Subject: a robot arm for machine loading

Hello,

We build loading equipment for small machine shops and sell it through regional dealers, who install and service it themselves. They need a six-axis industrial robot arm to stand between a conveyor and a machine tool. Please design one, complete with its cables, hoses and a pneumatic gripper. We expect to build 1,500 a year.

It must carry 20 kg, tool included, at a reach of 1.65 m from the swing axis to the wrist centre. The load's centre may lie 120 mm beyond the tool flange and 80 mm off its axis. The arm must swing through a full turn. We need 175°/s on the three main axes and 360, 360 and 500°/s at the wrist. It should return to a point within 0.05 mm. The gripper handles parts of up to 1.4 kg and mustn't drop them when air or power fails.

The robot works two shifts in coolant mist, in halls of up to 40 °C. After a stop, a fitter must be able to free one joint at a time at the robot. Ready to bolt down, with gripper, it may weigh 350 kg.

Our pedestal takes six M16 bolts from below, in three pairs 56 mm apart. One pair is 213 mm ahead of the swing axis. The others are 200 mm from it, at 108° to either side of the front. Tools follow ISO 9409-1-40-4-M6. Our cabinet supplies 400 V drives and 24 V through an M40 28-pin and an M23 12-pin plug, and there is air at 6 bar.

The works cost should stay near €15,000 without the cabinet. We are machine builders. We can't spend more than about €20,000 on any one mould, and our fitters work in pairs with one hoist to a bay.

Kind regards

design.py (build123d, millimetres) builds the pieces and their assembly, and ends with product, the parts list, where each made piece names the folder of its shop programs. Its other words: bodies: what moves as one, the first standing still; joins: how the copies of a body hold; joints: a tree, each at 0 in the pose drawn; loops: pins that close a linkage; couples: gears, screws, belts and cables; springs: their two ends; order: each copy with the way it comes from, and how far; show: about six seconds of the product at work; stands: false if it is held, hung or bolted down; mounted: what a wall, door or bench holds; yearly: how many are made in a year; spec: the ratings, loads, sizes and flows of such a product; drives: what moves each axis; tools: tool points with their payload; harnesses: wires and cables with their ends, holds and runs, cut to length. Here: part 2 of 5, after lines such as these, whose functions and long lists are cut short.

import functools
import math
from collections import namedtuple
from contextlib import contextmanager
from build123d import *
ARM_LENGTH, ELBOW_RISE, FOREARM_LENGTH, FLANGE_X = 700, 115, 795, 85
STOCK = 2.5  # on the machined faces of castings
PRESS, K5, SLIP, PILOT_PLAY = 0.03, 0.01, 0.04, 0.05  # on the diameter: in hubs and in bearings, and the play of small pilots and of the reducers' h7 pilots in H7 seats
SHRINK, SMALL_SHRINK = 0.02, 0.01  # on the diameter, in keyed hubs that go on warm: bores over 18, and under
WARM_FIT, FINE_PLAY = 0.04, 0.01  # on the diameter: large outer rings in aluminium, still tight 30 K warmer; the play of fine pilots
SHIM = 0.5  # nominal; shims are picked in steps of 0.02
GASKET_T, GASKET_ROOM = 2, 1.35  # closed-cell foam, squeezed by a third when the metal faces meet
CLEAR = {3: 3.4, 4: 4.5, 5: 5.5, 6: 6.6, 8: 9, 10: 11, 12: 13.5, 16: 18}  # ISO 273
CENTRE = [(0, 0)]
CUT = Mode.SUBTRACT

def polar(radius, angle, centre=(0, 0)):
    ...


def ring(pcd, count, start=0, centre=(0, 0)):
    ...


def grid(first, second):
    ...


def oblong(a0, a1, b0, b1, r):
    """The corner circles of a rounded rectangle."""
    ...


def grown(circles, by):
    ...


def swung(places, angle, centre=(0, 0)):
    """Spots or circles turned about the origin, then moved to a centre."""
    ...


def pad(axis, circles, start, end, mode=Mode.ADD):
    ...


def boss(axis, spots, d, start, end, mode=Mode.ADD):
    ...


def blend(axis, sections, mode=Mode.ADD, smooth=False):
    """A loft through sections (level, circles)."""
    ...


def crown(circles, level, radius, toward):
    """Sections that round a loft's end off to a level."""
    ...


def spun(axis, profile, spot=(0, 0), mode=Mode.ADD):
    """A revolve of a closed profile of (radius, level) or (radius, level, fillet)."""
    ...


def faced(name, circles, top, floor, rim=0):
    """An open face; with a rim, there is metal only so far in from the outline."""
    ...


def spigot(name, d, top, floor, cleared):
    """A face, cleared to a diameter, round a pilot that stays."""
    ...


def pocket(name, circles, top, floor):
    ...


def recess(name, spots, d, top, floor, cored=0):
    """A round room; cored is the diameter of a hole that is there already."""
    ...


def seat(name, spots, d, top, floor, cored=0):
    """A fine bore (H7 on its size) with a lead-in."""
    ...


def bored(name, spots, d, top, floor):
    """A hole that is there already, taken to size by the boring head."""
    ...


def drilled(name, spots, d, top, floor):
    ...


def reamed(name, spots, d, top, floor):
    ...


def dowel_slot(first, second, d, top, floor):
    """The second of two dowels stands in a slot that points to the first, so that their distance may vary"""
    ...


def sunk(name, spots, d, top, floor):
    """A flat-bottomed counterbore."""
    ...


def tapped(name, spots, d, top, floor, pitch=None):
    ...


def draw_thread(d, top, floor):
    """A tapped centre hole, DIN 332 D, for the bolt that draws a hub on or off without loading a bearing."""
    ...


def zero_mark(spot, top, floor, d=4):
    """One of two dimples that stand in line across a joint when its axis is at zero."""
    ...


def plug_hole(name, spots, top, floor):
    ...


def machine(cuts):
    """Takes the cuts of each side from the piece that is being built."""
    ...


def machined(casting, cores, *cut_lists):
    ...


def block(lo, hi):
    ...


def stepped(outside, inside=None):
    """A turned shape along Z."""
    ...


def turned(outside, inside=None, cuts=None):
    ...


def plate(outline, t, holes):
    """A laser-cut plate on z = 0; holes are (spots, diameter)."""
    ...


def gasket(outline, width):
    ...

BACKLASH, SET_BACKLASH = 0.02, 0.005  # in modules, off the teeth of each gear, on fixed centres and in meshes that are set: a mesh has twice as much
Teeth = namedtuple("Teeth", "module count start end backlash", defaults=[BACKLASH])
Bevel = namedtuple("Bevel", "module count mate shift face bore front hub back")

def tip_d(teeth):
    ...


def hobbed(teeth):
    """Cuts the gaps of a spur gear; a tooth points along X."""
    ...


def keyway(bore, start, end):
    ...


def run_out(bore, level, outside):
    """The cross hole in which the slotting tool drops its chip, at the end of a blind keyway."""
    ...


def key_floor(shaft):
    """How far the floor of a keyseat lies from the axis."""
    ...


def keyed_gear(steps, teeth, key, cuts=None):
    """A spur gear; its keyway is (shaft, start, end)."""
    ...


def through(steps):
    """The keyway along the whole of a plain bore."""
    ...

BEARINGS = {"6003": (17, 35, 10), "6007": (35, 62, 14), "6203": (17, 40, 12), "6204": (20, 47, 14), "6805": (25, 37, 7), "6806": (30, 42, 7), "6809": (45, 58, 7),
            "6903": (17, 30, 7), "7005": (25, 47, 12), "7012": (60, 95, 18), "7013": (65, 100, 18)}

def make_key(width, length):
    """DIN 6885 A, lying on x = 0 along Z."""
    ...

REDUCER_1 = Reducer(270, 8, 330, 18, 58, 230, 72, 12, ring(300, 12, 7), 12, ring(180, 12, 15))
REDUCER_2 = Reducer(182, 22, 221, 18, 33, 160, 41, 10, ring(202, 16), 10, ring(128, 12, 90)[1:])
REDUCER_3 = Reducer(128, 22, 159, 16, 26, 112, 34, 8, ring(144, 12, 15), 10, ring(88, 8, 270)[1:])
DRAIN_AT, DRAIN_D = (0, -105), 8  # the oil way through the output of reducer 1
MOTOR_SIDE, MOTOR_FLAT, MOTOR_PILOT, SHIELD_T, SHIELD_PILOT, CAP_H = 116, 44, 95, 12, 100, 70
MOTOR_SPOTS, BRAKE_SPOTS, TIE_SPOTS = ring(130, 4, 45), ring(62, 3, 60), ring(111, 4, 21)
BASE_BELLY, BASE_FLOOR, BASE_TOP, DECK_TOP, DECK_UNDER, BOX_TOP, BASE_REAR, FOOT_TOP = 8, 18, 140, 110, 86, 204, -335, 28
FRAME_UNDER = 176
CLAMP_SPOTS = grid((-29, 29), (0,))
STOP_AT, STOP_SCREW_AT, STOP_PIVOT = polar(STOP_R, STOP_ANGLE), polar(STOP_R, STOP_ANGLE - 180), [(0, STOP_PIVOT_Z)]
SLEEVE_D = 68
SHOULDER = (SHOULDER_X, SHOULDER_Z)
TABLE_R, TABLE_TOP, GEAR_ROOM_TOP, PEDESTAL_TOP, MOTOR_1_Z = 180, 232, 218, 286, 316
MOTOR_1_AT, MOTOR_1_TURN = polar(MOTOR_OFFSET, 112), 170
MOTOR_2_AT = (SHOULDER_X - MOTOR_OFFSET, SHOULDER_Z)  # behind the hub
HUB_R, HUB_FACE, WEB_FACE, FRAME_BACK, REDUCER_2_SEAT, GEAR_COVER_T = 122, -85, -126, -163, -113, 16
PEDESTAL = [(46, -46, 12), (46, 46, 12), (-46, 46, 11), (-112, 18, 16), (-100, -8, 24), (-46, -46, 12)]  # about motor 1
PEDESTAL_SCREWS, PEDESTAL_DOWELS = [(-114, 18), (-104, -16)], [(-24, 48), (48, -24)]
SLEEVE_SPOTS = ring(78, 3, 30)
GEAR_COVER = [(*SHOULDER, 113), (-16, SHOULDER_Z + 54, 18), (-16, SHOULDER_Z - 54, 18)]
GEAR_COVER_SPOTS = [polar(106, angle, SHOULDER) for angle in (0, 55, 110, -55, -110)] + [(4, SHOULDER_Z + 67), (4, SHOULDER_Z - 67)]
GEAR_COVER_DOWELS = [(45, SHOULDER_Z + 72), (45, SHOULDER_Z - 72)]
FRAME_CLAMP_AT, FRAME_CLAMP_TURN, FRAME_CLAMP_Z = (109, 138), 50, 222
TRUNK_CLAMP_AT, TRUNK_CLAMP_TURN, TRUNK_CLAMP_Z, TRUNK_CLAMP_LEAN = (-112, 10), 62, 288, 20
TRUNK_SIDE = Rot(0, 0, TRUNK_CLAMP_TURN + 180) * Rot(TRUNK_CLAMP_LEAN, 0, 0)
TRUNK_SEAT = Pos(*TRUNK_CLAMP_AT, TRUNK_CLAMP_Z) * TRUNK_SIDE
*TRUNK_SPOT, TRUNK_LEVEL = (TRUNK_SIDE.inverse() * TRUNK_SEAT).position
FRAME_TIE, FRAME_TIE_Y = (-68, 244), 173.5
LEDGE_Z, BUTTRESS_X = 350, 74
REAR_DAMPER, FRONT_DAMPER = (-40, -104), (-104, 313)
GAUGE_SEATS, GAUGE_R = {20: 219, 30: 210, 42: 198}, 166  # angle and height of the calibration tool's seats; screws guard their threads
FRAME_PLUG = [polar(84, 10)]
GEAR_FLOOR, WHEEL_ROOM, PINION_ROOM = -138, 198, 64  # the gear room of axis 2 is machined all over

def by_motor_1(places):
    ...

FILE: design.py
FRAME_CUTS = {
    "-Z": [faced("reducer seat", [(0, 0, 214)], FRAME_UNDER - STOCK, FRAME_UNDER, 86), seat("reducer pilot", CENTRE, REDUCER_1.pilot, FRAME_UNDER, FRAME_UNDER + REDUCER_1.sunk, 258),
           recess("sleeve bore", CENTRE, SLEEVE_D + 0.2, GEAR_ROOM_TOP, TABLE_TOP + 3, 60), tapped("reducer bolts", REDUCER_1.case_spots, 12, FRAME_UNDER, FRAME_UNDER + 21),
           tapped("stop screw", [STOP_SCREW_AT], 16, FRAME_UNDER, FRAME_UNDER + 29)],
    "+Y": [recess("flange room", [SHOULDER], 224, HUB_FACE, REDUCER_2_SEAT, 176), seat("reducer pilot", [SHOULDER], REDUCER_2.pilot, REDUCER_2_SEAT, GEAR_FLOOR - 3, 176),
           tapped("reducer bolts", swung(REDUCER_2.case_spots, 0, SHOULDER), 10, REDUCER_2_SEAT, REDUCER_2_SEAT - 16),
           sunk("tie seat", [FRAME_TIE], 15, FRAME_TIE_Y + 4, FRAME_TIE_Y), tapped("tie mount", [FRAME_TIE], 6, FRAME_TIE_Y, FRAME_TIE_Y - 10)],
    "-Y": [faced("gear cover seat", grown(GEAR_COVER, 6), FRAME_BACK - STOCK, FRAME_BACK, 70), tapped("cover screws", GEAR_COVER_SPOTS, 6, FRAME_BACK, FRAME_BACK + 13),
           reamed("dowels", GEAR_COVER_DOWELS, 6, FRAME_BACK, FRAME_BACK + 9), recess("wheel room", [SHOULDER], WHEEL_ROOM, FRAME_BACK, GEAR_FLOOR, 176),
           recess("pinion room", [MOTOR_2_AT], PINION_ROOM, FRAME_BACK, GEAR_FLOOR), sunk("room for the shaft's end", [MOTOR_2_AT], 22, GEAR_FLOOR, GEAR_FLOOR + 2)],
    "+Z": [faced("motor pedestal", by_motor_1(grown(PEDESTAL, 5)), PEDESTAL_TOP + STOCK, PEDESTAL_TOP), seat("pinion bearing", [MOTOR_1_AT], 62, PEDESTAL_TOP, 231, 50),
           recess("pinion way", [MOTOR_1_AT], 58, 231, GEAR_ROOM_TOP - 2, 50), faced("sleeve seat", [(0, 0, 45)], TABLE_TOP + STOCK, TABLE_TOP, 16),
           tapped("motor screws", by_motor_1(MOTOR_SPOTS + PEDESTAL_SCREWS), 8, PEDESTAL_TOP, PEDESTAL_TOP - 18), reamed("dowels", by_motor_1(PEDESTAL_DOWELS), 6, PEDESTAL_TOP, PEDESTAL_TOP - 9),
           sunk("plug seat", FRAME_PLUG, 18, TABLE_TOP + 2, TABLE_TOP + 1)]}
FRAME_HOLES = {
    "+Z": [tapped("sleeve screws", SLEEVE_SPOTS, 4, TABLE_TOP, TABLE_TOP - 9), tapped("damper", [REAR_DAMPER], 8, LEDGE_Z, LEDGE_Z - 15),
           plug_hole("oil plug", FRAME_PLUG, TABLE_TOP + 1, GEAR_ROOM_TOP - 3),
           tapped("clamp", swung(CLAMP_SPOTS, FRAME_CLAMP_TURN, FRAME_CLAMP_AT), 6, FRAME_CLAMP_Z, FRAME_CLAMP_Z - 14)],
    TRUNK_SIDE: [tapped("trunk clamp", swung(CLAMP_SPOTS, 0, TRUNK_SPOT), 6, TRUNK_LEVEL, TRUNK_LEVEL - 14)],
    "+X": [tapped("damper", [FRONT_DAMPER], 8, BUTTRESS_X, BUTTRESS_X - 15)],
    "+Y": [zero_mark((0, FRAME_UNDER + 8), TABLE_R + 1, TABLE_R - 3), zero_mark(polar(116, 0, SHOULDER), HUB_FACE, HUB_FACE - 3),
           drilled("gauge pin", [polar(116, 15, SHOULDER)], 4, HUB_FACE, HUB_FACE - 8)],
    **{angle: [tapped("calibration tool", [(0, level)], 8, GAUGE_R, GAUGE_R - 15)] for angle, level in GAUGE_SEATS.items()}}


@functools.cache
def frame_casting():
    with BuildPart() as piece:
        spun("Z", [(0, FRAME_UNDER - STOCK), (TABLE_R, FRAME_UNDER - STOCK), (TABLE_R - 1, 204, 8), (133, 298), (123, 298), (120, TABLE_TOP + 2, 12), (0, TABLE_TOP + 2)])
        with BuildSketch(Plane.YZ):
            Polygon((-200, 294), (-85, 294), (70, TABLE_TOP + 4), (140, FRAME_CLAMP_Z - 2), (220, FRAME_CLAMP_Z - 2), (220, 320), (-200, 320), align=None)
        extrude(amount=200, both=True, mode=CUT)
        add(block((-TABLE_R, -200, 0), (TABLE_R, FRAME_BACK + 1, LEDGE_Z)), mode=CUT)  # flat on the far side
        blend("Y", [(WEB_FACE, [(*SHOULDER, HUB_R - 3), (-24, 504, 22), (-120, 444, 22), (-128, 300, 22), (-100, 226, 22), (92, 226, 22), (184, 308, 22)]),
                    (FRAME_BACK + 1, [(*SHOULDER, 114), (-22, 502, 21), (-112, 440, 20), (-112, 300, 20), (-62, 232, 20), (56, 232, 20), (160, 312, 20)])])
        pad("Y", GEAR_COVER, FRAME_BACK - STOCK, FRAME_BACK + 5)
        spun("Y", [(0, WEB_FACE - 6), (HUB_R - 5, WEB_FACE - 6), (HUB_R, WEB_FACE + 8, 30), (HUB_R, HUB_FACE, 4), (0, HUB_FACE)], SHOULDER)
        buttress = [(BUTTRESS_X - 20, 226, 20), (BUTTRESS_X - 20, LEDGE_Z - 20, 20), (-85, LEDGE_Z - 30, 30), (-105, 226, 20)]
        blend("Y", [(WEB_FACE - 4, buttress), *crown(buttress, HUB_FACE - 1, 5, 1)])
        clamp_pad = swung(oblong(-38, 38, -13, 13, 8), FRAME_CLAMP_TURN, FRAME_CLAMP_AT)
        blend("Z", [(FRAME_CLAMP_Z, grown(clamp_pad, 4)), (FRAME_CLAMP_Z + 40, grown(clamp_pad, 8))], CUT)
        blend("Z", [(FRAME_UNDER - STOCK, by_motor_1(grown(PEDESTAL, 2))), (PEDESTAL_TOP + STOCK, by_motor_1(PEDESTAL))])
        blend("Z", [(FRAME_UNDER - STOCK, swung(oblong(-38, 4, -14, 14, 8), FRAME_CLAMP_TURN, FRAME_CLAMP_AT)), (202, grown(clamp_pad, 0.5)), (FRAME_CLAMP_Z, clamp_pad)])
        trunk_pad = swung(oblong(-38, 38, -13, 13, 8), TRUNK_CLAMP_TURN, TRUNK_CLAMP_AT)
        blend("Z", [(TABLE_TOP - 6, grown(trunk_pad, 1.5)), (TRUNK_CLAMP_Z + 6, trunk_pad)])
        add(TRUNK_SEAT * block((-40, -16, 0), (40, 16, 12)), mode=CUT)
        spun("Z", [(0, FRAME_UNDER - STOCK), (18, FRAME_UNDER - STOCK), (17, 220, 6), (0, 220)], STOP_SCREW_AT)
        pad("Y", [(176, 178, 8), (230, 200, 8), (160, 320, 8), (107, 304, 8)], -125, 14, CUT)  # the front rib is cut back for the lower arm at 155 degrees
        for angle, level in GAUGE_SEATS.items():
            add(Rot(0, 0, angle) * block((GAUGE_R, -9, level - 9), (TABLE_R + 10, 9, level + 9)), mode=CUT)
    return piece.part


@functools.cache
def frame_cores():
    with BuildPart() as swing_room:
        spun("Z", [(0, 140), (128, 140), (130, FRAME_UNDER - STOCK), (129, 204, 8), (106, GEAR_ROOM_TOP, 10), (30, GEAR_ROOM_TOP), (29, 262), (0, 262)])
        spun("Z", [(0, 190), (32, 190, 4), (32, GEAR_ROOM_TOP - 1), (25, GEAR_ROOM_TOP - 1), (25, PEDESTAL_TOP), (24, 315), (0, 315)], MOTOR_1_AT)
    with BuildPart() as shoulder_room:
        spun("Y", [(0, -60), (109, -60), (109, REDUCER_2_SEAT + STOCK), (88, REDUCER_2_SEAT + STOCK), (88, -190), (0, -190)], SHOULDER)
        for spot, d in ((SHOULDER, WHEEL_ROOM), (MOTOR_2_AT, PINION_ROOM)):
            boss("Y", [spot], d - 2 * STOCK, -190, GEAR_FLOOR - STOCK)
        pad("Y", [(50, 256, 12), (50, 318, 12), (10, 326, 12), (-82, 322, 16), (-56, 256, 12)], -190, HUB_FACE - 15)  # leaves 12 mm of iron behind each damper
        pad("Y", [(-48, 360, 10), (-48, 484, 10), (-110, 440, 10), (-110, 360, 10)], -190, WEB_FACE - 11)
        pad("Y", [(100, 282, 8), (146, 314, 8), (100, 318, 8)], -190, WEB_FACE - 13)
    with BuildPart() as pedestal_room:
        hollow = by_motor_1([(-56, -18, 12), (-56, 18, 12), (-90, 10, 12), (-88, -4, 12)])
        blend("Z", [(226, grown(hollow, -2)), (PEDESTAL_TOP + STOCK, hollow), (315, grown(hollow, -1))])
    return [shoulder_room.part, swing_room.part, pedestal_room.part]


def make_frame():
    return machined(frame_casting(), frame_cores(), FRAME_CUTS, FRAME_HOLES)


ADAPTER_T = MOTOR_1_Z - PEDESTAL_TOP
MOTOR_SEAT_CUTS = {
    "-Z": [faced("underside", grown(PEDESTAL, 6), -STOCK, 0), dowel_slot(*PEDESTAL_DOWELS, 6, 0, 9), reamed("dowel", PEDESTAL_DOWELS[:1], 6, 0, 9),
           drilled("screw holes", MOTOR_SPOTS + PEDESTAL_SCREWS, CLEAR[8], 0, ADAPTER_T + 0.2)],
    "+Z": [faced("motor face", grown(PEDESTAL, 6), ADAPTER_T + STOCK, ADAPTER_T), seat("motor pilot", CENTRE, MOTOR_PILOT, ADAPTER_T, ADAPTER_T - 5, 68),
           sunk("screw heads", PEDESTAL_SCREWS, 14, ADAPTER_T, ADAPTER_T - 9)]}


def motor_seat_casting():
    with BuildPart() as piece:
        blend("Z", [(-2, PEDESTAL), (ADAPTER_T + 2, grown(PEDESTAL, -0.8))])
        spun("Z", [(0, -2), (34, -2), (36, ADAPTER_T + 2), (0, ADAPTER_T + 2)], mode=CUT)
    return piece.part


def make_motor_seat():
    return machined(motor_seat_casting(), [], MOTOR_SEAT_CUTS)


MOTOR_2_Y = FRAME_BACK - GEAR_COVER_T
GEAR_COVER_PLUGS = [polar(84, angle, SHOULDER) for angle in (85, -85)]
GEAR_COVER_CUTS = {
    "+Y": [faced("joint face", grown(GEAR_COVER, 6), FRAME_BACK + STOCK, FRAME_BACK), dowel_slot(*GEAR_COVER_DOWELS, 6, FRAME_BACK, FRAME_BACK - 9),
           reamed("dowel", GEAR_COVER_DOWELS[:1], 6, FRAME_BACK, FRAME_BACK - 9)],
    "-Y": [faced("motor face", grown(GEAR_COVER, 6), MOTOR_2_Y - STOCK, MOTOR_2_Y), seat("motor pilot", [MOTOR_2_AT], MOTOR_PILOT, MOTOR_2_Y, MOTOR_2_Y + 5, 62),
           sunk("screw heads", GEAR_COVER_SPOTS, 11, MOTOR_2_Y, MOTOR_2_Y + 6)]}
GEAR_COVER_HOLES = {
    "-Y": [drilled("screw holes", GEAR_COVER_SPOTS, CLEAR[6], MOTOR_2_Y + 6, FRAME_BACK + 1), tapped("motor screws", swung(MOTOR_SPOTS, 0, MOTOR_2_AT), 8, MOTOR_2_Y, FRAME_BACK + 3),
           tapped("oil plugs", GEAR_COVER_PLUGS, 10, MOTOR_2_Y, FRAME_BACK + 4, 1)]}


def gear_cover_casting():
    with BuildPart() as piece:
        blend("Y", [(FRAME_BACK + 2, GEAR_COVER), (MOTOR_2_Y + 6, grown(GEAR_COVER, -0.4)), (MOTOR_2_Y - 2, grown(GEAR_COVER, -6))])
        spun("Y", [(0, FRAME_BACK + 2), (31, FRAME_BACK + 2), (32, MOTOR_2_Y - 2), (0, MOTOR_2_Y - 2)], MOTOR_2_AT, CUT)
    return piece.part


def make_gear_cover():
    return machined(gear_cover_casting(), [], GEAR_COVER_CUTS, GEAR_COVER_HOLES)


SLEEVE_STEPS = [DECK_UNDER + 2, SLEEVE_D, TABLE_TOP, 88, TABLE_TOP + 5], [DECK_UNDER + 2, 60, TABLE_TOP + 5]
SLEEVE_HOLES = {"+Z": [drilled("screw holes", SLEEVE_SPOTS, CLEAR[4], TABLE_TOP + 5, TABLE_TOP - 1)]}


def make_cable_sleeve():
    return turned(*SLEEVE_STEPS, SLEEVE_HOLES)


def make_edge_guard():
    """Its rounded lip keeps the cables off the ends of the sleeve"""
    with BuildPart() as piece:
        spun("Z", [(28, -10), (29.5, -10), (30.02, -9), (30.02, 0), (33, 0), (33, 3), (28, 3, 4)])
    return piece.part


# ---------------------------------------------------------------- lower arm
ELBOW_AT = (0, ARM_LENGTH)
REDUCER_3_SEAT = 70
ARM_SEAT_2, ARM_SEAT_3 = REDUCER_2_SEAT + REDUCER_2.output, REDUCER_3_SEAT + REDUCER_3.output
ARM_DISH, ARM_NOSE, ARM_HEAD, ARM_HOLE = -50, -5, 190, 34
# height, rear edge, front edge at the far and the near corner, far face, near face
ARM_ROWS = [(0, -38, 96, 38, -116, -12), (70, -48, 108, 50, -120, -2), (140, -53, 102, 60, -120, 10), (210, -58, 92, 64, -108, 15), (280, -63, 96, 74, -68, 24), (350, -55, 116, 82, 2, 78),
            (420, -46, 120, 82, 50, 129), (490, -45, 110, 80, 77, 158), (560, -50, 96, 72, 93, 174), (630, -56, 78, 62, 102, 181), (700, -54, 54, 52, 106, 183)]
ARM_WALLS = (10, 10, 11, 13, 13, 11, 10, 10, 10)  # level with each inner row; more where the arm leans
# Two windows in the far face carry the core on prints in the parting, vent it and let its sand out; plugs close them
ARM_WINDOWS, WINDOW_D, WINDOW_PRINT = [((0, 195), -112), ((0, 525), 88)], 60, 55  # spot and face of each
ARM_CLAMPS = [((32, 150), 18), ((36, 600), 186)]  # spot and face of each pad
ARM_STUD, ARM_STUD_X, ARM_TIE, ARM_TIE_Y = (92, 450), 118, (30, 272), 24
ARM_SCREWS = [("+Y", (23, 76), 0), (37, (-72, 89), 37)]  # side, spot and seat of the screws that guard the threads for extra stops
ARM_CUTS = {
    "-Y": [seat("shoulder pilot", CENTRE, REDUCER_2.carrier, ARM_SEAT_2 - 6, ARM_SEAT_2, 28), seat("elbow pilot", [ELBOW_AT], REDUCER_3.carrier, ARM_SEAT_3 - 5, ARM_SEAT_3, 28),
           *[cut for spot, face in ARM_WINDOWS for cut in (faced("window seat", [(*spot, WINDOW_D / 2 + 3)], face - 12, face, 8), recess("core window", [spot], WINDOW_D, face, face + 18, WINDOW_PRINT))]],
    "+Y": [faced("elbow hub", [(*ELBOW_AT, 68)], ARM_HEAD + 3, ARM_HEAD), recess("shoulder bolt heads", REDUCER_2.output_spots, 18, 4, ARM_SEAT_2 + 20), recess("elbow bolt heads", swung(REDUCER_3.output_spots, 0, ELBOW_AT), 18, ARM_HEAD, ARM_SEAT_3 + 55),
           recess("shoulder core hole", CENTRE, ARM_HOLE, ARM_NOSE + 1, ARM_NOSE - 12, 28), recess("elbow core hole", [ELBOW_AT], ARM_HOLE, ARM_HEAD, ARM_HEAD - 14, 28)]}
ARM_HOLES = {
    "-Y": [drilled("shoulder bolts", REDUCER_2.output_spots, CLEAR[10], ARM_SEAT_2, ARM_SEAT_2 + 21), drilled("elbow bolts", swung(REDUCER_3.output_spots, 0, ELBOW_AT), CLEAR[10], ARM_SEAT_3, ARM_SEAT_3 + 56)],
    "+Y": [tapped("clamp", swung(CLAMP_SPOTS, 0, spot), 6, face, face - 14) for spot, face in ARM_CLAMPS] + [tapped("tie mount", [ARM_TIE], 6, ARM_TIE_Y, ARM_TIE_Y - 22),
           zero_mark((91, 0), -38, -41), drilled("gauge pin", [(-23, 220)], 6, 17, 10)],
    "+X": [tapped("fixing point", [ARM_STUD], 8, ARM_STUD_X, ARM_STUD_X - 10), drilled("gauge pin", [(152, 605)], 8, 80, 72)],
    "+Z": [zero_mark((0, ARM_SEAT_3 + 4), ARM_LENGTH + 75, ARM_LENGTH + 71)]}
for side, spot, level in ARM_SCREWS:
    ARM_HOLES.setdefault(side, []).append(tapped("extra stop", [spot], 8, level, level - 15))


def arm_section(rear, front_far, front_near, far, near, r=22):
    return [(front_far - r, far + r + 3, r), (front_near - r, near - r - 3, r), (0, near - r, r), (rear + r, near - r - 1.5, r), (rear + r, far + r + 1.5, r), (0, far + r, r)]


@functools.cache
def arm_casting():
    with BuildPart() as piece:
        blend("Z", [(height, arm_section(*row)) for height, *row in ARM_ROWS], smooth=True)
        spun("Y", [(0, -140), (HUB_R + 8, -140), (HUB_R + 6, ARM_SEAT_2 - 5, 5), (0, ARM_SEAT_2 - 5)], mode=CUT)
        pad("Y", [(50, -20, 8), (160, -20, 8), (160, 122, 8), (68, 42, 26)], -140, 20, CUT)
        spun("Y", [(0, ARM_SEAT_2 - 6), (99, ARM_SEAT_2 - 6), (98, -38, 4), (86, -38, 3), (81, ARM_DISH, 3), (50, ARM_DISH, 4), (43, ARM_NOSE, 12), (0, ARM_NOSE)])
        spun("Y", [(0, ARM_SEAT_3 - 5), (74, ARM_SEAT_3 - 5), (74, 122, 8), (65, ARM_HEAD + 2, 14), (0, ARM_HEAD + 2)], ELBOW_AT)
        for spot, face in ARM_CLAMPS:
            blend("Y", [(face - 60, swung(oblong(-40, 40, -28, 28, 14), 0, spot)), (face, swung(oblong(-38, 38, -13, 13, 10), 0, spot))])
        for spot, face in ARM_WINDOWS:
            spun("Y", [(0, face - STOCK), (WINDOW_D / 2 + 7, face - STOCK, 3), (WINDOW_D / 2 + 11, face + 20), (0, face + 20)], spot)
        for side, spot, level in ARM_SCREWS:
            spun(side, [(0, level - 9), (11, level - 9), (9, level), (0, level)], spot)
        spun("X", [(0, 90), (13, 90), (10, ARM_STUD_X), (0, ARM_STUD_X)], ARM_STUD)
        pad("Y", [(*ARM_TIE, 6.5), (0, ARM_TIE[1], 7.5)], 12, ARM_TIE_Y)
    return piece.part


@functools.cache
def arm_cores():
    with BuildPart() as room:
        blend("Z", [(height, grown(arm_section(*row), -wall)) for (height, *row), wall in zip(ARM_ROWS[1:], ARM_WALLS)], smooth=True)
        spun("Y", [(0, -140), (HUB_R + 20, -140), (HUB_R + 18, -62, 10), (100, -62), (100, 30), (0, 30)], mode=CUT)
        for spot, face in ARM_CLAMPS:
            pad("Y", swung(oblong(-42, 42, -14, 14, 10), 0, spot), face - 24, face, CUT)
        for spot, face in ARM_WINDOWS:
            boss("Y", [spot], WINDOW_D + 22, face - 20, face + 9, CUT)
            boss("Y", [spot], WINDOW_PRINT, face - 60, face + 30)
        for side, spot, level in ARM_SCREWS:
            boss(side, [spot], 26, level - 25, level + 8, CUT)
        boss("Z", [(0, -36)], 26, -20, 120)
        spun("Y", [(0, -100), (14, -100), (14, -58), (29, -58, 8), (29, ARM_NOSE - 11, 8), (14, ARM_NOSE - 11), (14, 20), (0, 20)])
        boss("Z", [(0, 142)], 30, 620, ARM_LENGTH)
        spun("Y", [(0, 80), (14, 80), (14, 118), (29, 118, 8), (29, ARM_HEAD - 13, 8), (14, ARM_HEAD - 13), (14, 210), (0, 210)], ELBOW_AT)
    return [room.part]


def make_lower_arm():
    return machined(arm_casting(), arm_cores(), ARM_CUTS, ARM_HOLES)


# ---------------------------------------------------------------- elbow housing
ROLL_AT = (0, ELBOW_RISE)
ELBOW_REAR, ELBOW_FRONT, ELBOW_TOP, ELBOW_WALL, MOTOR_3_Y = -100, 212, 250, 8, -108
ELBOW_SECTION = [(25, -122, 30), (36, -40, 30), (36, 150, 30), (16, 221, 28), (0, 222, 28), (-35, 220, 28), (-84, 165, 32), (-84, 118, 32), (-40, -121, 30), (0, -123, 30)]
ELBOW_NOSE = [(15, 20, 26), (30, 60, 26), (34, 150, 26), (15, 219, 26), (0, 220, 26), (-32, 218, 26), (-68, 163, 28), (-68, 118, 28), (-25, 21, 26), (0, 19, 26)]
COVER_SPOTS = [(72, 110), (-10, 256), (-122, 142), (-97, -14), (-8, -159), (70, -62)]
COVER_LUGS = [[(y, z, 9), (*polar(-14, angle, (y, z)), 14)] for (y, z), angle in zip(COVER_SPOTS, (0, 90, 180, 190, 270, 352))]
ROLL_TEETH, ROLL_PINION_TEETH = Teeth(1.5, 72, 42, 58), Teeth(1.5, 18, 41, 75)
BEND_TEETH = Teeth(1.5, 44, 16, 28, SET_BACKLASH)
MOTOR_4_AT = polar(ROLL_TEETH.module * (ROLL_TEETH.count + ROLL_PINION_TEETH.count) / 2, 90, ROLL_AT)
MOTOR_5_AT = polar(BEND_TEETH.module * BEND_TEETH.count, 160, ROLL_AT)
GEAR_WINDOW = [(-14, 123, 57), (*MOTOR_4_AT, 18), (*MOTOR_5_AT, 36)]
MOTOR_PLATE = [(-14, 122, 64), (38, 174, 10), (25, 207, 9), (8, 222, 10), (-25, 210, 11), (-58, 194, 10), (-100, 158, 6), (-100, 117, 6), (-76, 87, 10), (-14, 54, 10)]
PLATE_SPOTS, PLATE_EDGE_SPOTS = ([c[:2] for c in MOTOR_PLATE if c[2] == r] for r in (10, 6))
PLATE_SEAT = [(y + 4, z, 11.5) if r == 6 else (y, z, r + 2) for y, z, r in MOTOR_PLATE]
PLATE_DOWELS = [(-40, 198), (-50, 68)]
PLATE_T, BELL_H = 10, 54
FRONT_BEARING_X, REAR_BEARING_X, JOURNAL_END = 190, 98, 94
CAP_SPOTS = ring(122, 4)
ELBOW_DAMPER, ELBOW_DAMPER_Y, ELBOW_DAMPER_H = (81, 72), 103, 25
ELBOW_CLAMP, ELBOW_CLAMP_X, ELBOW_CLAMP_TURN, UNION_AT = (35, -36), 114, -55, (-13, -49)
GROMMET_AT, GROMMET_X, GROMMET_HOLE = (-18, -98), 74, 36
HOLDER_AT = (78, -12)
HOLDER_SPOTS = swung(grid((0,), (-41, 41)), 0, HOLDER_AT)
ELBOW_PAD, ELBOW_PAD_Y, ELBOW_PLUGS = oblong(-62, 90, 176, 236, 12), 58, [(26, 222), (74, 190)]  # filler and level of axis 4
ROLL_DRAIN, ROLL_DRAIN_Y = [(70, 48)], -90
TUNNEL_PLUGS, TUNNEL_PLUG_X = grid((-95,), (-15, 15)), 60  # filler and drain of axis 3
ELBOW_CUTS = {
    "+Y": [faced("reducer seat", [(0, 0, 86)], REDUCER_3_SEAT + STOCK, REDUCER_3_SEAT, 30), seat("reducer pilot", CENTRE, REDUCER_3.pilot, REDUCER_3_SEAT, 46, 120),
           tapped("reducer bolts", REDUCER_3.case_spots, 8, REDUCER_3_SEAT, REDUCER_3_SEAT - 16), faced("damper seat", [(*ELBOW_DAMPER, 20)], ELBOW_DAMPER_Y + 2, ELBOW_DAMPER_Y),
           tapped("damper", [ELBOW_DAMPER], 16, ELBOW_DAMPER_Y, ELBOW_DAMPER_Y - 34), sunk("plug seats", ELBOW_PLUGS, 17, ELBOW_PAD_Y + 1, ELBOW_PAD_Y - 1)],
    "-Y": [faced("motor seat", oblong(-68, 68, -68, 68, 16), MOTOR_3_Y - STOCK, MOTOR_3_Y), seat("motor pilot", CENTRE, MOTOR_PILOT, MOTOR_3_Y, MOTOR_3_Y + 5, 42),
           tapped("motor screws", MOTOR_SPOTS, 8, MOTOR_3_Y, MOTOR_3_Y + 16)],
    "+X": [faced("bearing cap seat", [(*ROLL_AT, 112)], ELBOW_FRONT + STOCK, ELBOW_FRONT, 70), seat("front bearing", [ROLL_AT], 100 - WARM_FIT, ELBOW_FRONT, FRONT_BEARING_X, 90),
           recess("way for the rear bearing", [ROLL_AT], 95.2, FRONT_BEARING_X, FRONT_BEARING_X - 10, 90), recess("rear bearing", [ROLL_AT], 94.5, REAR_BEARING_X + 23, REAR_BEARING_X - 3, 90),
           bored("rear bearing", [ROLL_AT], 95 - WARM_FIT, REAR_BEARING_X + 23, REAR_BEARING_X - 3),  # its lead-in is cast
           tapped("bearing cap", swung(CAP_SPOTS, 0, ROLL_AT), 6, ELBOW_FRONT, ELBOW_FRONT - 13), recess("grommet hole", [GROMMET_AT], GROMMET_HOLE, GROMMET_X, 23)],
    "-X": [faced("cover seat", grown(ELBOW_SECTION, 20), ELBOW_REAR - STOCK, ELBOW_REAR, 32), faced("motor plate seat", PLATE_SEAT, -STOCK - 0.5, 0, 34),
           tapped("cover screws", COVER_SPOTS, 6, ELBOW_REAR, ELBOW_REAR + 13), reamed("dowels", PLATE_DOWELS, 6, 0, 9), seat("needle bearing", [MOTOR_4_AT], 20 - PRESS, JOURNAL_END - 13, JOURNAL_END)]}
ELBOW_HOLES = {"+Z": [tapped("conduit bracket", HOLDER_SPOTS, 8, ELBOW_TOP + 2, ELBOW_TOP - 16), zero_mark((ELBOW_FRONT - 7, 0), ELBOW_RISE + 107, ELBOW_RISE + 103)],
               "-X": [tapped("motor plate", PLATE_SPOTS, 6, 0, 17), tapped("motor plate", PLATE_EDGE_SPOTS, 5, 0, 12)],
               "+X": [tapped("clamp and union", [*swung(CLAMP_SPOTS, ELBOW_CLAMP_TURN, ELBOW_CLAMP), UNION_AT], 6, ELBOW_CLAMP_X, ELBOW_CLAMP_X - 14),
                      plug_hole("oil plugs", TUNNEL_PLUGS, TUNNEL_PLUG_X + 3, TUNNEL_PLUG_X - 10), drilled("oil ways", TUNNEL_PLUGS, DRAIN_D, TUNNEL_PLUG_X, 0)],
               "+Y": [plug_hole("oil plugs", ELBOW_PLUGS, ELBOW_PAD_Y - 1, 32), zero_mark((0, 87), REDUCER_3_SEAT - 1, REDUCER_3_SEAT - 4)],
               "-Y": [plug_hole("drain plug", ROLL_DRAIN, ROLL_DRAIN_Y, ROLL_DRAIN_Y + 25)]}


def elbow_sections(wall=0):
    middle = [(y, z + 6 * (z < -100), r) for y, z, r in ELBOW_SECTION]
    return [(ELBOW_REAR - STOCK - 3 * wall, grown(ELBOW_SECTION, -wall)), (18 - wall / 2, grown(middle, -wall)), *crown(grown(ELBOW_NOSE, -wall), 105 - wall, 12 - wall / 2, 1)]


@functools.cache
def elbow_casting():
    with BuildPart() as piece:
        blend("X", elbow_sections())
        spun("X", [(0, 58), (60, 58), (106, 150, 40), (106, ELBOW_FRONT + STOCK), (0, ELBOW_FRONT + STOCK)], ROLL_AT)
        spun("Y", [(0, -78), (88, -78, 10), (94, 0), (94, REDUCER_3_SEAT - 1, 4), (84, REDUCER_3_SEAT - 1), (83, REDUCER_3_SEAT + STOCK), (0, REDUCER_3_SEAT + STOCK)])
        blend("Y", [(-60, oblong(-63, 63, -63, 63, 16)), (MOTOR_3_Y - STOCK, oblong(-60, 60, -60, 60, 14))])
        spun("Y", [(0, 50), (21, 50), (16, ELBOW_DAMPER_Y + 2), (0, ELBOW_DAMPER_Y + 2)], ELBOW_DAMPER)
        for spot in [*swung(CLAMP_SPOTS, ELBOW_CLAMP_TURN, ELBOW_CLAMP), UNION_AT]:
            spun("X", [(0, 54), (14, 54), (10.5, ELBOW_CLAMP_X), (0, ELBOW_CLAMP_X)], spot)
        for lug in COVER_LUGS:
            pad("X", lug, ELBOW_REAR - STOCK, ELBOW_REAR + 22)
        boss("X", [GROMMET_AT], 54, 20, GROMMET_X)
        boss("Y", ROLL_DRAIN, 22, ROLL_DRAIN_Y, -60)
        pad("Z", [(*spot, 12) for spot in HOLDER_SPOTS], ELBOW_TOP - 34, ELBOW_TOP + 2)
        blend("Y", [(30, ELBOW_PAD), *crown(ELBOW_PAD, ELBOW_PAD_Y, 4, 1)])
    return piece.part


@functools.cache
def elbow_cores():
    with BuildPart() as rooms:
        blend("X", elbow_sections(ELBOW_WALL))
        spun("X", [(0, 20), (58, 20), (58, 70), (66, REAR_BEARING_X - 2), (45, REAR_BEARING_X - 2), (45, REAR_BEARING_X + 17), (51, REAR_BEARING_X + 23), (78, REAR_BEARING_X + 23, 4),
                   (90, 150, 20), (90, FRONT_BEARING_X - 8, 8), (45, FRONT_BEARING_X - 8), (45, 240), (0, 240)], ROLL_AT)
        add(block((-STOCK, -130, 26), (14, 80, 260)), mode=CUT)  # bulkhead
        add(block((0, -130, 26), (105, 80, 38)), mode=CUT)  # floor of the gear room
        pad("X", GEAR_WINDOW, -10, 18)
        spun("X", [(0, JOURNAL_END - 13), (16, JOURNAL_END - 13), (17, 100), (0, 100)], MOTOR_4_AT, CUT)
        boss("Z", HOLDER_SPOTS, 24, ELBOW_TOP - 26, ELBOW_TOP, CUT)
        spun("Y", [(0, -130), (78, -130), (78, MOTOR_3_Y + 24, 6), (29, MOTOR_3_Y + 24, 6), (29, 38, 6), (72, 38), (82, 46), (82, 90), (0, 90)], mode=CUT)
    with BuildPart() as tunnel:
        spun("Y", [(0, -140), (20, -140), (21, MOTOR_3_Y), (21, 46), (60, 46), (60, REDUCER_3_SEAT), (59, 98), (0, 98)])
    return [rooms.part, tunnel.part]


def make_elbow_housing():
    return machined(elbow_casting(), elbow_cores(), ELBOW_CUTS, ELBOW_HOLES)


COVER_WALL, COVER_LUG = 4.5, 14
CONDUIT_AT, COVER_SHELF = (-246, -42), 164  # set toward the far side, so that the conduit passes the lower arm
COVER_CUTS = {"+X": [faced("joint face", grown(ELBOW_SECTION, 20), ELBOW_REAR + STOCK, ELBOW_REAR, 30), faced("gasket land", grown(ELBOW_SECTION, 1), ELBOW_REAR, ELBOW_REAR - GASKET_ROOM, 16),
                     drilled("screw holes", COVER_SPOTS, CLEAR[6], ELBOW_REAR, ELBOW_REAR - COVER_LUG - 1)],
              "+Z": [sunk("socket seat", [CONDUIT_AT], 24, COVER_SHELF + 2, COVER_SHELF - 1), tapped("socket", [CONDUIT_AT], 16, COVER_SHELF - 1, COVER_SHELF - 14, 1.5)]}


def rear_cover_body(wall):
    """Three tiers: over the roll motor, over the turn motor, and the room for the harness."""
    rim = [c for c in ELBOW_SECTION if c[0]]
    upper = [(8, -100, 28), (18, -40, 28), (14, 150, 28), (4, 206, 26), (-32, 206, 26), (-78, 162, 30), (-78, 118, 30), (-36, -100, 28)]
    tiers = [(ELBOW_REAR + 2, rim, upper, -220, 16), (-180, oblong(-84, 46, 10, 163, 24), oblong(-72, 28, 20, 159, 24), -282, 18), (-180, oblong(-60, 34, -125, 40, 20), oblong(-56, 14, -100, 32, 20), -308, 9)]
    with BuildPart() as piece:
        for start, first, last, end, edge in tiers:
            blend("X", [(start, grown(first, -wall)), *crown(grown(last, -wall), end + wall, edge - wall, -1)])
        for lug in COVER_LUGS if not wall else []:
            blend("X", [(ELBOW_REAR + 2, lug), (ELBOW_REAR - COVER_LUG, grown(lug, -0.6))])
        if not wall:
            blend("X", [(-205, swung(oblong(-16, 16, -14, 0, 2), 0, (CONDUIT_AT[1], COVER_SHELF + 1))), (-262, swung(oblong(-14, 14, -14, 0, 2), 0, (CONDUIT_AT[1], COVER_SHELF)))])
    return piece.part


def make_rear_cover_gasket():
    return gasket(ELBOW_SECTION, ELBOW_WALL)


def make_rear_cover():
    return machined(rear_cover_body(0), [rear_cover_body(COVER_WALL)], COVER_CUTS)


# ---------------------------------------------------------------- wrist drives in the elbow
# Turned pieces lie along their own Z, measured as X of the forearm.
GEARMOTOR_SPOTS, GEARMOTOR_L, GEARMOTOR_PILOT, GEARMOTOR_END = ring(70, 4, 45), 180, 50, 14
MOTOR_SHIFT = 0.25  # gearmotor 5 slides so far each way on its screws, and is tightened where its mesh has 0.015 of backlash at the tightest tooth
MOTOR_PLATE_CUTS = {"-Z": [seat("motor pilots", [ROLL_AT, MOTOR_4_AT], GEARMOTOR_PILOT, 0, PLATE_T + 0.5), dowel_slot(*PLATE_DOWELS, 6, 0, PLATE_T + 0.5),
                           recess("room for motor 5", [MOTOR_5_AT], GEARMOTOR_PILOT, 0, PLATE_T + 0.5), bored("room for motor 5", [MOTOR_5_AT], GEARMOTOR_PILOT + 2 * MOTOR_SHIFT, 0, PLATE_T + 0.5)]}
MOTOR_PLATE_HOLES = {"-Z": [tapped("motor screws", [s for at in (ROLL_AT, MOTOR_4_AT, MOTOR_5_AT) for s in swung(GEARMOTOR_SPOTS, 0, at)], 5, 0, PLATE_T + 2),
                            drilled("screw holes", PLATE_SPOTS, CLEAR[6], 0, PLATE_T + 1), drilled("screw holes", PLATE_EDGE_SPOTS, CLEAR[5], 0, PLATE_T + 1),
                            reamed("dowel", PLATE_DOWELS[:1], 6, 0, PLATE_T + 1)]}

BELL_BLOCK = (-30, -30, -3), (30, 30, BELL_H)
BELL_CUTS = {"+Z": [seat("motor pilot", CENTRE, GEARMOTOR_PILOT, BELL_H, BELL_H - 4), recess("coupling room", CENTRE, 44, BELL_H - 4, -4),
                    drilled("screw holes", GEARMOTOR_SPOTS, CLEAR[5], BELL_H, -1)],
             "-Z": [spigot("pilot", GEARMOTOR_PILOT - SLIP, -3, 0, 92)]}
HOLLOW_END, CENTRE_END = 25, 12  # the seats on the two shafts through the forearm
SPINDLE_PILOT, ROLL_SPOTS, COUNTER_SPOTS = 57, ring(47, 6), ring(82, 6, 30)
ROLL_WHEEL_STEPS = [42, tip_d(ROLL_TEETH), 58], [42, 34, 55, SPINDLE_PILOT, 58]
ROLL_WHEEL_HOLES = {"-Z": [drilled("screw holes", ROLL_SPOTS + COUNTER_SPOTS, CLEAR[6], 42, 59)]}
# The roll wheel drives one way and the counter wheel the other. With the pinion held on the motor plate's dowels, the two are turned against each other
# in the play of their screws until 0.015 of backlash is left at the tightest tooth; the screws then hold 340 N m.
COUNTER_TEETH = ROLL_TEETH._replace(start=ROLL_TEETH.end, end=ROLL_PINION_TEETH.end - 1)
COUNTER_TURN = math.degrees(4 * (BACKLASH - SET_BACKLASH) / ROLL_TEETH.count)
COUNTER_WHEEL_STEPS = [COUNTER_TEETH.start, tip_d(COUNTER_TEETH), COUNTER_TEETH.end], [COUNTER_TEETH.start, SPINDLE_PILOT, COUNTER_TEETH.start + 7, 64, COUNTER_TEETH.end]
COUNTER_WHEEL_HOLES = {"-Z": [tapped("clamp screws", COUNTER_SPOTS, 6, COUNTER_TEETH.start, COUNTER_TEETH.end + 2)]}
# The roll pinion's far end runs in a needle bearing. Its keyway runs out into a cross hole, and a draw bolt reaches the motor's shaft through it.
ROLL_PINION_STEPS = ([-3, 28, 27, 23, ROLL_PINION_TEETH.start, tip_d(ROLL_PINION_TEETH), ROLL_PINION_TEETH.end, 20, JOURNAL_END - 15, 14, JOURNAL_END - 1],
                     [-3, GEARMOTOR_END - SMALL_SHRINK, 22, 0, JOURNAL_END - 1])
ROLL_PINION_KEYWAY = (GEARMOTOR_END, -3, 19)
ROLL_PINION_HOLES = {**run_out(*ROLL_PINION_KEYWAY[::2], 28), "+Z": [drilled("way for the draw bolt", CENTRE, 6, JOURNAL_END - 1, 22)]}
BEND_PINION_STEPS = [-5, 28, 16, tip_d(BEND_TEETH), 28], [-5, GEARMOTOR_END - SMALL_SHRINK, 28]
BEND_WHEEL_SEAT = HOLLOW_END - 0.02  # it passes through the bearing
BEND_WHEEL_STEPS = [16, tip_d(BEND_TEETH), 28, 35, 41], [16, BEND_WHEEL_SEAT - SHRINK, 41]
SPACER_STEPS = [41, 29, 55], [41, HOLLOW_END + 0.2, 55]
COUPLING_D, CLAW_X, COUPLING_END = 40, -26, -8


def make_gearmotor():
    """z = 0 is the mounting face, and the shaft points to -Z."""
    with BuildPart() as piece:
        pad("Z", oblong(-30, 30, -30, 30, 5), 0, 8)
        stepped([-3, GEARMOTOR_PILOT - SLIP, 4, 58, 62, 60, 150, 56, GEARMOTOR_L])
        pad("Z", oblong(10, 36, -19, 19, 3), 146, 172)
        spun("Z", [(0, -3), (10.03, -3), (10.03, 9.95), (14.03, 9.95), (14.03, 20.05), (0, 20.05)], mode=CUT)
        boss("Z", GEARMOTOR_SPOTS, CLEAR[5], 0, 8, CUT)
    return piece.part


def make_gearmotor_shaft():
    with BuildPart() as piece:
        spun("Z", [(0, -30), (GEARMOTOR_END / 2, -30), (GEARMOTOR_END / 2, -5), (10, -5), (10, 10), (14, 10), (14, 20), (0, 20)])
        add(Pos(key_floor(GEARMOTOR_END), 0, -28) * make_key(5, 20))
        boss("Z", CENTRE, 5, -30, -17.5, CUT)
    return piece.part


def claws(play, mode):
    with Locations((0, 0, CLAW_X - 6)), PolarLocations(15, 3, 60):
        Box(8 + play, 8, 12 + play, mode=mode)


def make_coupling():
    """The motor's half, with the spider."""
    with BuildPart() as piece:
        start, end = 5 - PLATE_T - BELL_H, CLAW_X - 1
        stepped([start, COUPLING_D, end], [start, GEARMOTOR_END, end])
        keyway(GEARMOTOR_END, start, end)
        claws(1, CUT)
    return piece.part


def make_coupling_hub():
    with BuildPart() as piece:
        stepped([CLAW_X, COUPLING_D, COUPLING_END], [CLAW_X, CENTRE_END, COUPLING_END])
        keyway(CENTRE_END, CLAW_X, COUPLING_END)
        claws(0, Mode.ADD)
    return piece.part


def motor_plate_blank():
    return plate(MOTOR_PLATE, PLATE_T, [])


def make_motor_plate():
    return machined(motor_plate_blank(), [], MOTOR_PLATE_CUTS, MOTOR_PLATE_HOLES)


def make_motor_bell():
    return machined(block(*BELL_BLOCK), [], BELL_CUTS)


def screwed_wheel(steps, teeth, holes):
    with BuildPart() as piece:
        stepped(*steps)
        hobbed(teeth)
        machine(holes)
    return piece.part


def make_roll_wheel():
    return screwed_wheel(ROLL_WHEEL_STEPS, ROLL_TEETH, ROLL_WHEEL_HOLES)


def make_counter_wheel():
    return screwed_wheel(COUNTER_WHEEL_STEPS, COUNTER_TEETH, COUNTER_WHEEL_HOLES)


def make_roll_pinion():
    return keyed_gear(ROLL_PINION_STEPS, ROLL_PINION_TEETH, ROLL_PINION_KEYWAY, ROLL_PINION_HOLES)


def make_bend_pinion():
    return keyed_gear(BEND_PINION_STEPS, BEND_TEETH, through(BEND_PINION_STEPS))


def make_bend_wheel():
    return keyed_gear(BEND_WHEEL_STEPS, BEND_TEETH, through(BEND_WHEEL_STEPS))


def make_spacer_sleeve():
    return turned(*SPACER_STEPS)


# ---------------------------------------------------------------- forearm
SPINDLE_FACE, SPINDLE_FLANGE, SPINDLE_SEAL_D, WRIST_REAR = 246, 160, 75, -210
FOREARM_END = FOREARM_LENGTH + WRIST_REAR
FOREARM_SPOTS, FOREARM_DOWEL, FOREARM_SEAT = grid((-50, 50), (-50, 50)), [polar(68, 22)], 302
WRIST_SPOTS, WRIST_DOWELS, WRIST_SEAT = grid((-54, 54), (-47, 47)), grid((0,), (-48, 48)), FOREARM_END - 15
WRIST_SECTION = oblong(-94, 94, -66, 66, 50)
# The spindle runs in a 7013 and a 7012, back to back on a spacer, 129 mm between their load centres. The unit drops into the housing, warmed to 80 C.
# When that has cooled and closed the outer rings, the nut is set through the gear window to 2.5 kN of preload, by the drag.
# The spacer is of aluminium: it grows as the seats ease, and 1.4 kN are left when the arm runs 30 K warmer
SPINDLE_THREAD = 80, REAR_BEARING_X - 4
SPINDLE_STEPS = ([55, SPINDLE_PILOT - SLIP, SPINDLE_THREAD[0], 60, SPINDLE_THREAD[1], 57, REAR_BEARING_X, 60 + K5, REAR_BEARING_X + 22, 62, FRONT_BEARING_X, 65 + K5, 208, SPINDLE_SEAL_D,
                  230, SPINDLE_FLANGE - SLIP, SPINDLE_FACE], [55, 37, 62, 35, 71, 31, 102, 44, SPINDLE_FACE])
BEARING_SPACER_STEPS = [[REAR_BEARING_X + BEARINGS["7012"][2], d, FRONT_BEARING_X] for d in (94.7, 85)]
SPINDLE_CUTS = {"+Z": [tapped("forearm screws", FOREARM_SPOTS, 10, SPINDLE_FACE, 227), drilled("ways to the cap screws", CAP_SPOTS, 12, SPINDLE_FACE, 229),
                       reamed("dowel", FOREARM_DOWEL, 6, SPINDLE_FACE, SPINDLE_FACE - 9)],
                "-Z": [tapped("wheel screws", ROLL_SPOTS, 6, 55, 70)]}
CAP_GAP = 0.25  # under the cap's flange, filled with sealant, so that its spigot always clamps the 7013
BEARING_CAP_STEPS = [208, 100 - SLIP, ELBOW_FRONT + CAP_GAP, 138, 222], [208, 90, 217, 80, 222]
BEARING_CAP_HOLES = {"+Z": [drilled("screw holes", CAP_SPOTS, CLEAR[6], 222, ELBOW_FRONT - 1)]}
FOREARM_CUTS = {
    "-X": [faced("skirt", [(0, 0, 112)], ELBOW_FRONT - 1, ELBOW_FRONT + 2, 22), seat("spindle pilot", CENTRE, SPINDLE_FLANGE, SPINDLE_FACE - 8, SPINDLE_FACE, 96),
           dowel_slot(*CENTRE, *FOREARM_DOWEL, 6, SPINDLE_FACE, SPINDLE_FACE + 9), drilled("screw holes", FOREARM_SPOTS, CLEAR[10], SPINDLE_FACE, FOREARM_SEAT + 1)],
    "+X": [faced("wrist face", grown(WRIST_SECTION, 6), FOREARM_END + STOCK, FOREARM_END), seat("bearing seat", CENTRE, 37, FOREARM_END, FOREARM_END - 7),
           seat("seal seat", CENTRE, 35, FOREARM_END - 7, FOREARM_END - 16), recess("shaft way", CENTRE, 31, FOREARM_END - 16, FOREARM_END - 22), reamed("dowels", WRIST_DOWELS, 6, FOREARM_END, FOREARM_END - 9),
           drilled("screw holes", WRIST_SPOTS, CLEAR[8], FOREARM_END, WRIST_SEAT - 1)],
    **{side: [faced("screw pocket", oblong(x0, x1, *sorted((hand * y0, hand * y1)), 6), up * top, up * floor) for hand in (-1, 1)
              for x0, x1, y0, y1, top, floor in ((FOREARM_SEAT, 360, 36, 88, 84, 41), (535, WRIST_SEAT, 41, 92, 68, 39))] for side, up in (("+Z", 1), ("-Z", -1))}}
FOREARM_CUTS["+Z"].append(sunk("gauge pin", [(242, 58)], 5, 87, 78))

POST_AT, POST_Z = (392, 0), 62
FOREARM_PADS = oblong(320, 400, -61, 61, 5)  # a flat on each side, where the tube leaves the cone
FOREARM_HOLES = {"+Z": [tapped("hose post", [POST_AT], 6, POST_Z, POST_Z - 14), zero_mark((ELBOW_FRONT + 9, 0), 106, 102)],
                 "+Y": [drilled("gauge pin", [(255, -60)], 3, 82, 74)]}


@functools.cache
def forearm_casting():
    with BuildPart() as piece:
        spun("X", [(0, ELBOW_FRONT - 0.5), (105, ELBOW_FRONT - 0.5), (104, 232, 40), (83, 326, 18), (58, 346, 15), (55, 560), (0, 560)])
        blend("X", [(540, oblong(-52, 52, -52, 52, 48)), (556, oblong(-66, 66, -59, 59, 52)), (566, grown(WRIST_SECTION, -4)), (571, WRIST_SECTION), (FOREARM_END + STOCK, WRIST_SECTION)])
        spun("Z", [(0, 52), (11, 52), (9, POST_Z), (0, POST_Z)], POST_AT)
        blend("Z", [(-18, grown(FOREARM_PADS, -1)), (0, FOREARM_PADS), (18, grown(FOREARM_PADS, -1))])
        for angle in range(45, 360, 90):  # ribs along the tube
            blend("X", [(330, [(*polar(48.5, angle), 12)]), (562, [(*polar(45.5, angle), 12)])])
    return piece.part


def forearm_cores():
    with BuildPart() as room:
        spun("X", [(0, 190), (96, 190), (95, SPINDLE_FACE - 8), (77, SPINDLE_FACE - 8), (77, SPINDLE_FACE - STOCK), (50, SPINDLE_FACE - STOCK), (50, 258), (58, 262, 4), (58, 290, 4), (47, 298, 4),
                   (47, 362), (50, 380), (47, FOREARM_END - 20, 10), (12, FOREARM_END - 20), (12, 610), (0, 610)])
        for turn in range(0, 360, 90):
            blend("X", [(SPINDLE_FACE + 14, swung(oblong(30, 86, -26, 26, 14), turn)), (322, swung(oblong(30, 68, -24, 24, 14), turn))])
    return [room.part]


def make_forearm():
    return machined(forearm_casting(), forearm_cores(), FOREARM_CUTS, FOREARM_HOLES)


def make_spindle():
    return turned(*SPINDLE_STEPS, SPINDLE_CUTS)


def make_bearing_spacer():
    return turned(*BEARING_SPACER_STEPS)


def make_bearing_cap():
    return turned(*BEARING_CAP_STEPS, BEARING_CAP_HOLES)


# ---------------------------------------------------------------- wrist; its gears, shafts and bearings
INPUT_TEETH = Teeth(1.5, 38, 0, 12, SET_BACKLASH)
PINION_Y = INPUT_TEETH.module * INPUT_TEETH.count
BEND_GEAR_X, TURN_GEAR_X = -206, -190
HOLLOW_GEAR_X, CENTRE_GEAR_X = FOREARM_LENGTH + BEND_GEAR_X, FOREARM_LENGTH + TURN_GEAR_X
# Along a pinion shaft, from the back of its spur gear: the floor of the gear room, the two bearings, and the back of the bevel pinion.
ROOM_FLOOR, PINION_BACK = 18, 152
REAR_SEAT, FRONT_SEAT = ROOM_FLOOR, PINION_BACK - SHIM - 10
# The rear bearing sits in an eccentric bush. Turned in its slots, that moves the spur gear 0.09 each way, to 0.015 of backlash at the tightest tooth.
ECCENTRIC_D, ECCENTRIC_L, ECCENTRIC_FLANGE, ECCENTRICITY = 38, BEARINGS["6903"][2], 2, 0.5
SOCKET_D, SUPPORT_T = 32, 1.5  # the socket for the bevel pinion, and the washer between its mouth and the bearing
SOCKET_END = FRONT_SEAT - SUPPORT_T
SHANK_D, SHANK_L, SHANK_KEY_AT, SHANK_KEY = 17, 35.5, 13, 16
BEND_PINION, BEND_RING = Bevel(2, 12, 48, 0.35, 15, 0, 33.5, 19, -BEND_GEAR_X - PINION_BACK), Bevel(2, 48, 12, -0.35, 15, 24, 11, 90, 20)
TURN_PINION, TURN_RING = Bevel(2, 12, 36, 0.35, 11, 0, 26, 19, -TURN_GEAR_X - PINION_BACK), Bevel(2, 36, 12, -0.35, 11, SHANK_D + K5 - SMALL_SHRINK, 11, 66, 19)
MITRE = Bevel(2.5, 20, 20, 0, 11, SHANK_D, 16.5, 40, 28.5)
FORK_FAR, FORK_NEAR, FORK_SIDE, FORK_BACK = -41, 45, 78, -80  # the two inner faces, the cover's seat and the far side
# The tilt housing turns on two bearings, preloaded between the snap ring and the shoulder of the far trunnion.
NEAR_BEARING_Y, FAR_BEARING_Y, NEAR_FLOOR, FAR_ROOM_D, FAR_SEAL_D = 53, -35, 63.5, 75, 32
# From the middle toward the far side: the floor of the gear room, the end of the far trunnion, the cross shaft's bearing and the washer on its end.
FAR_FLOOR, FAR_END, END_WASHER = 53, 58, 72
CROSS_SEAT = FAR_END - SHIM - 10
BUSH_L, BUSH_FLANGE, END_FLOAT = 11, 1, 0.3  # the centre shaft floats between the flanges of its bushes
HOLLOW_REAR, HOLLOW_FRONT = COUPLING_END + END_FLOAT + BUSH_FLANGE, CENTRE_GEAR_X - END_FLOAT - BUSH_FLANGE
# Two lip seals, back to back behind the rear bush, keep the oil of the elbow and that of the wrist apart.
CENTRE_SEAL, CENTRE_SEAL_X = (14, 20, 3), HOLLOW_REAR + BUSH_L + 4
REAR_BUSH_STEPS = [-BUSH_L, CENTRE_SEAL[1] + 2 * PRESS, 0, 24, BUSH_FLANGE], [-BUSH_L, 14.1, BUSH_FLANGE]
HOLLOW_KEYS = (HOLLOW_END, 22, 14), (HOLLOW_END, HOLLOW_GEAR_X - 3, 14)
CENTRE_KEYS = (CENTRE_END, CLAW_X + 4, 10), (CENTRE_END, CENTRE_GEAR_X + 1, 10)
PINION_KEY, MITRE_KEY, RING_KEY = (14, 1, 10), (SHANK_D, MITRE.front + 1, 10), (SHANK_D, -70, 10)
HOLLOW_SHAFT_STEPS = ([HOLLOW_REAR, 24.9, 14.7, 23.9, 16, BEND_WHEEL_SEAT, 54, HOLLOW_END + K5, 62, 28, FOREARM_END - 7, HOLLOW_END + K5, HOLLOW_GEAR_X + 12, 23.9, HOLLOW_GEAR_X + 13.3, 24.9, HOLLOW_FRONT],
                      [HOLLOW_REAR, CENTRE_SEAL[1], CENTRE_SEAL_X + CENTRE_SEAL[2], 15, HOLLOW_FRONT - BUSH_L - 1, 16, HOLLOW_FRONT])
CENTRE_SHAFT_STEPS = [CLAW_X, CENTRE_END + SMALL_SHRINK, COUPLING_END, 14, CENTRE_GEAR_X, CENTRE_END + SMALL_SHRINK, CENTRE_GEAR_X + 12, 11.5, CENTRE_GEAR_X + 13.1, 11.9, CENTRE_GEAR_X + 15]
CENTRE_SHAFT_HOLES = {"+Z": [draw_thread(4, CENTRE_SHAFT_STEPS[-1], CENTRE_SHAFT_STEPS[-1] - 8)]}
INPUT_GEAR_STEPS = [0, tip_d(INPUT_TEETH), 12], [0, 14, 12]
CENTRE_GEAR_STEPS = [0, tip_d(INPUT_TEETH), 12], [0, CENTRE_END, 12]
HOLLOW_GEAR_STEPS = [-4, 33, 0, tip_d(INPUT_TEETH), 12], [-4, HOLLOW_END + K5 - SHRINK, 12]
PINION_SHAFT_STEPS = ([-3, 13.9, -1.1, 13.4, 0, 14 + SMALL_SHRINK, 12, SHANK_D + K5, REAR_SEAT + ECCENTRIC_L, 20, REAR_SEAT + 10, 24, SOCKET_END - 34, SOCKET_D, SOCKET_END],
                      [-3, 0, PINION_BACK - SHANK_L - 2, SHANK_D + K5 - SHRINK, SOCKET_END])
PINION_KEYWAY = (SHANK_D, SOCKET_END - 20, SOCKET_END)
PINION_SHAFT_HOLES = {**run_out(*PINION_KEYWAY[:2], SOCKET_D), "-Z": [draw_thread(5, -3, 6)]}
CROSS_SHAFT_STEPS = [SHIM - END_WASHER, SHANK_D + K5, SHIM - CROSS_SEAT, 21, MITRE.front, SHANK_D + PRESS, MITRE.back, 14, 40.5]
CROSS_SHAFT_HOLES = {"-Z": [tapped("end screw", CENTRE, 6, SHIM - END_WASHER, 12 - END_WASHER)]}
RING_SEAT = PINION_Y + BEND_RING.front - SHIM
TRUNNION_SEAL_D, TRUNNION_SPOTS = 48, ring(34, 8)
TRUNNION_STEPS = [41.3, 24 - SLIP, FORK_NEAR - 1 + SHIM, TRUNNION_SEAL_D, NEAR_BEARING_Y, 45.02, NEAR_BEARING_Y + 8, 44.8, RING_SEAT, 24 - SLIP, 74]
TRUNNION_HOLES = {"+Z": [drilled("screw holes", TRUNNION_SPOTS, CLEAR[5], RING_SEAT, 43)]}
RETAINER_SPOTS, FAR_SPOTS = grid((0,), (-24, 24)), ring(55, 4, 45)
ECCENTRIC_STEPS = [-ECCENTRIC_FLANGE, 60, 0, ECCENTRIC_D - FINE_PLAY, ECCENTRIC_L]
ECCENTRIC_CUTS = {"+Z": [recess("shaft way", [(0, ECCENTRICITY)], 26, ECCENTRIC_L, -ECCENTRIC_FLANGE - 0.5), seat("bearing seat", [(0, ECCENTRICITY)], BEARINGS["6903"][1] - K5, ECCENTRIC_L, -SHIM)],
                  "-Z": [*[faced("flat", swung(oblong(22, 40, -30, 30, 6), turn), -ECCENTRIC_FLANGE, 0.5) for turn in (0, 180)],
                         *[pocket("screw slot", [(x - 4, y, 2.25), (x + 4, y, 2.25)], -ECCENTRIC_FLANGE, 0.5) for x, y in RETAINER_SPOTS]]}
FAR_TRUNNION_STEPS = [27.5, 29.99, -FAR_BEARING_Y, FAR_SEAL_D, -FORK_FAR, 41.99, FAR_FLOOR, 66, FAR_END], [27.5, 22, CROSS_SEAT - 2, 30, CROSS_SEAT, 35, FAR_END]
FAR_TRUNNION_CUTS = {"+Z": [faced("flat for the pinion", oblong(-46, -23, -36, 36, 10), FAR_END, FAR_FLOOR - 0.5), drilled("screw holes", FAR_SPOTS, CLEAR[4], FAR_END, FAR_FLOOR - 1),
                            tapped("retainer screws", RETAINER_SPOTS, 4, FAR_END, FAR_FLOOR - 2)]}
FORK_OUTLINE = [(0, 0, 62), (-164, 48, 16), (-164, -48, 16)]
SIDE_SPOTS = [polar(55, angle) for angle in (-100, -35, 35, 100)] + grid((-90, -168), (-54, 54))
FORK_PLUG, FORK_PLUG_Z, FORK_DRAIN, FORK_DRAIN_Z = [(-150, 30)], 65, [(-150, 0)], -58.5
PINION_LINES = (PINION_Y, BEND_GEAR_X, -31.5), (-PINION_Y, TURN_GEAR_X, -30)  # with the end of the pinion's way
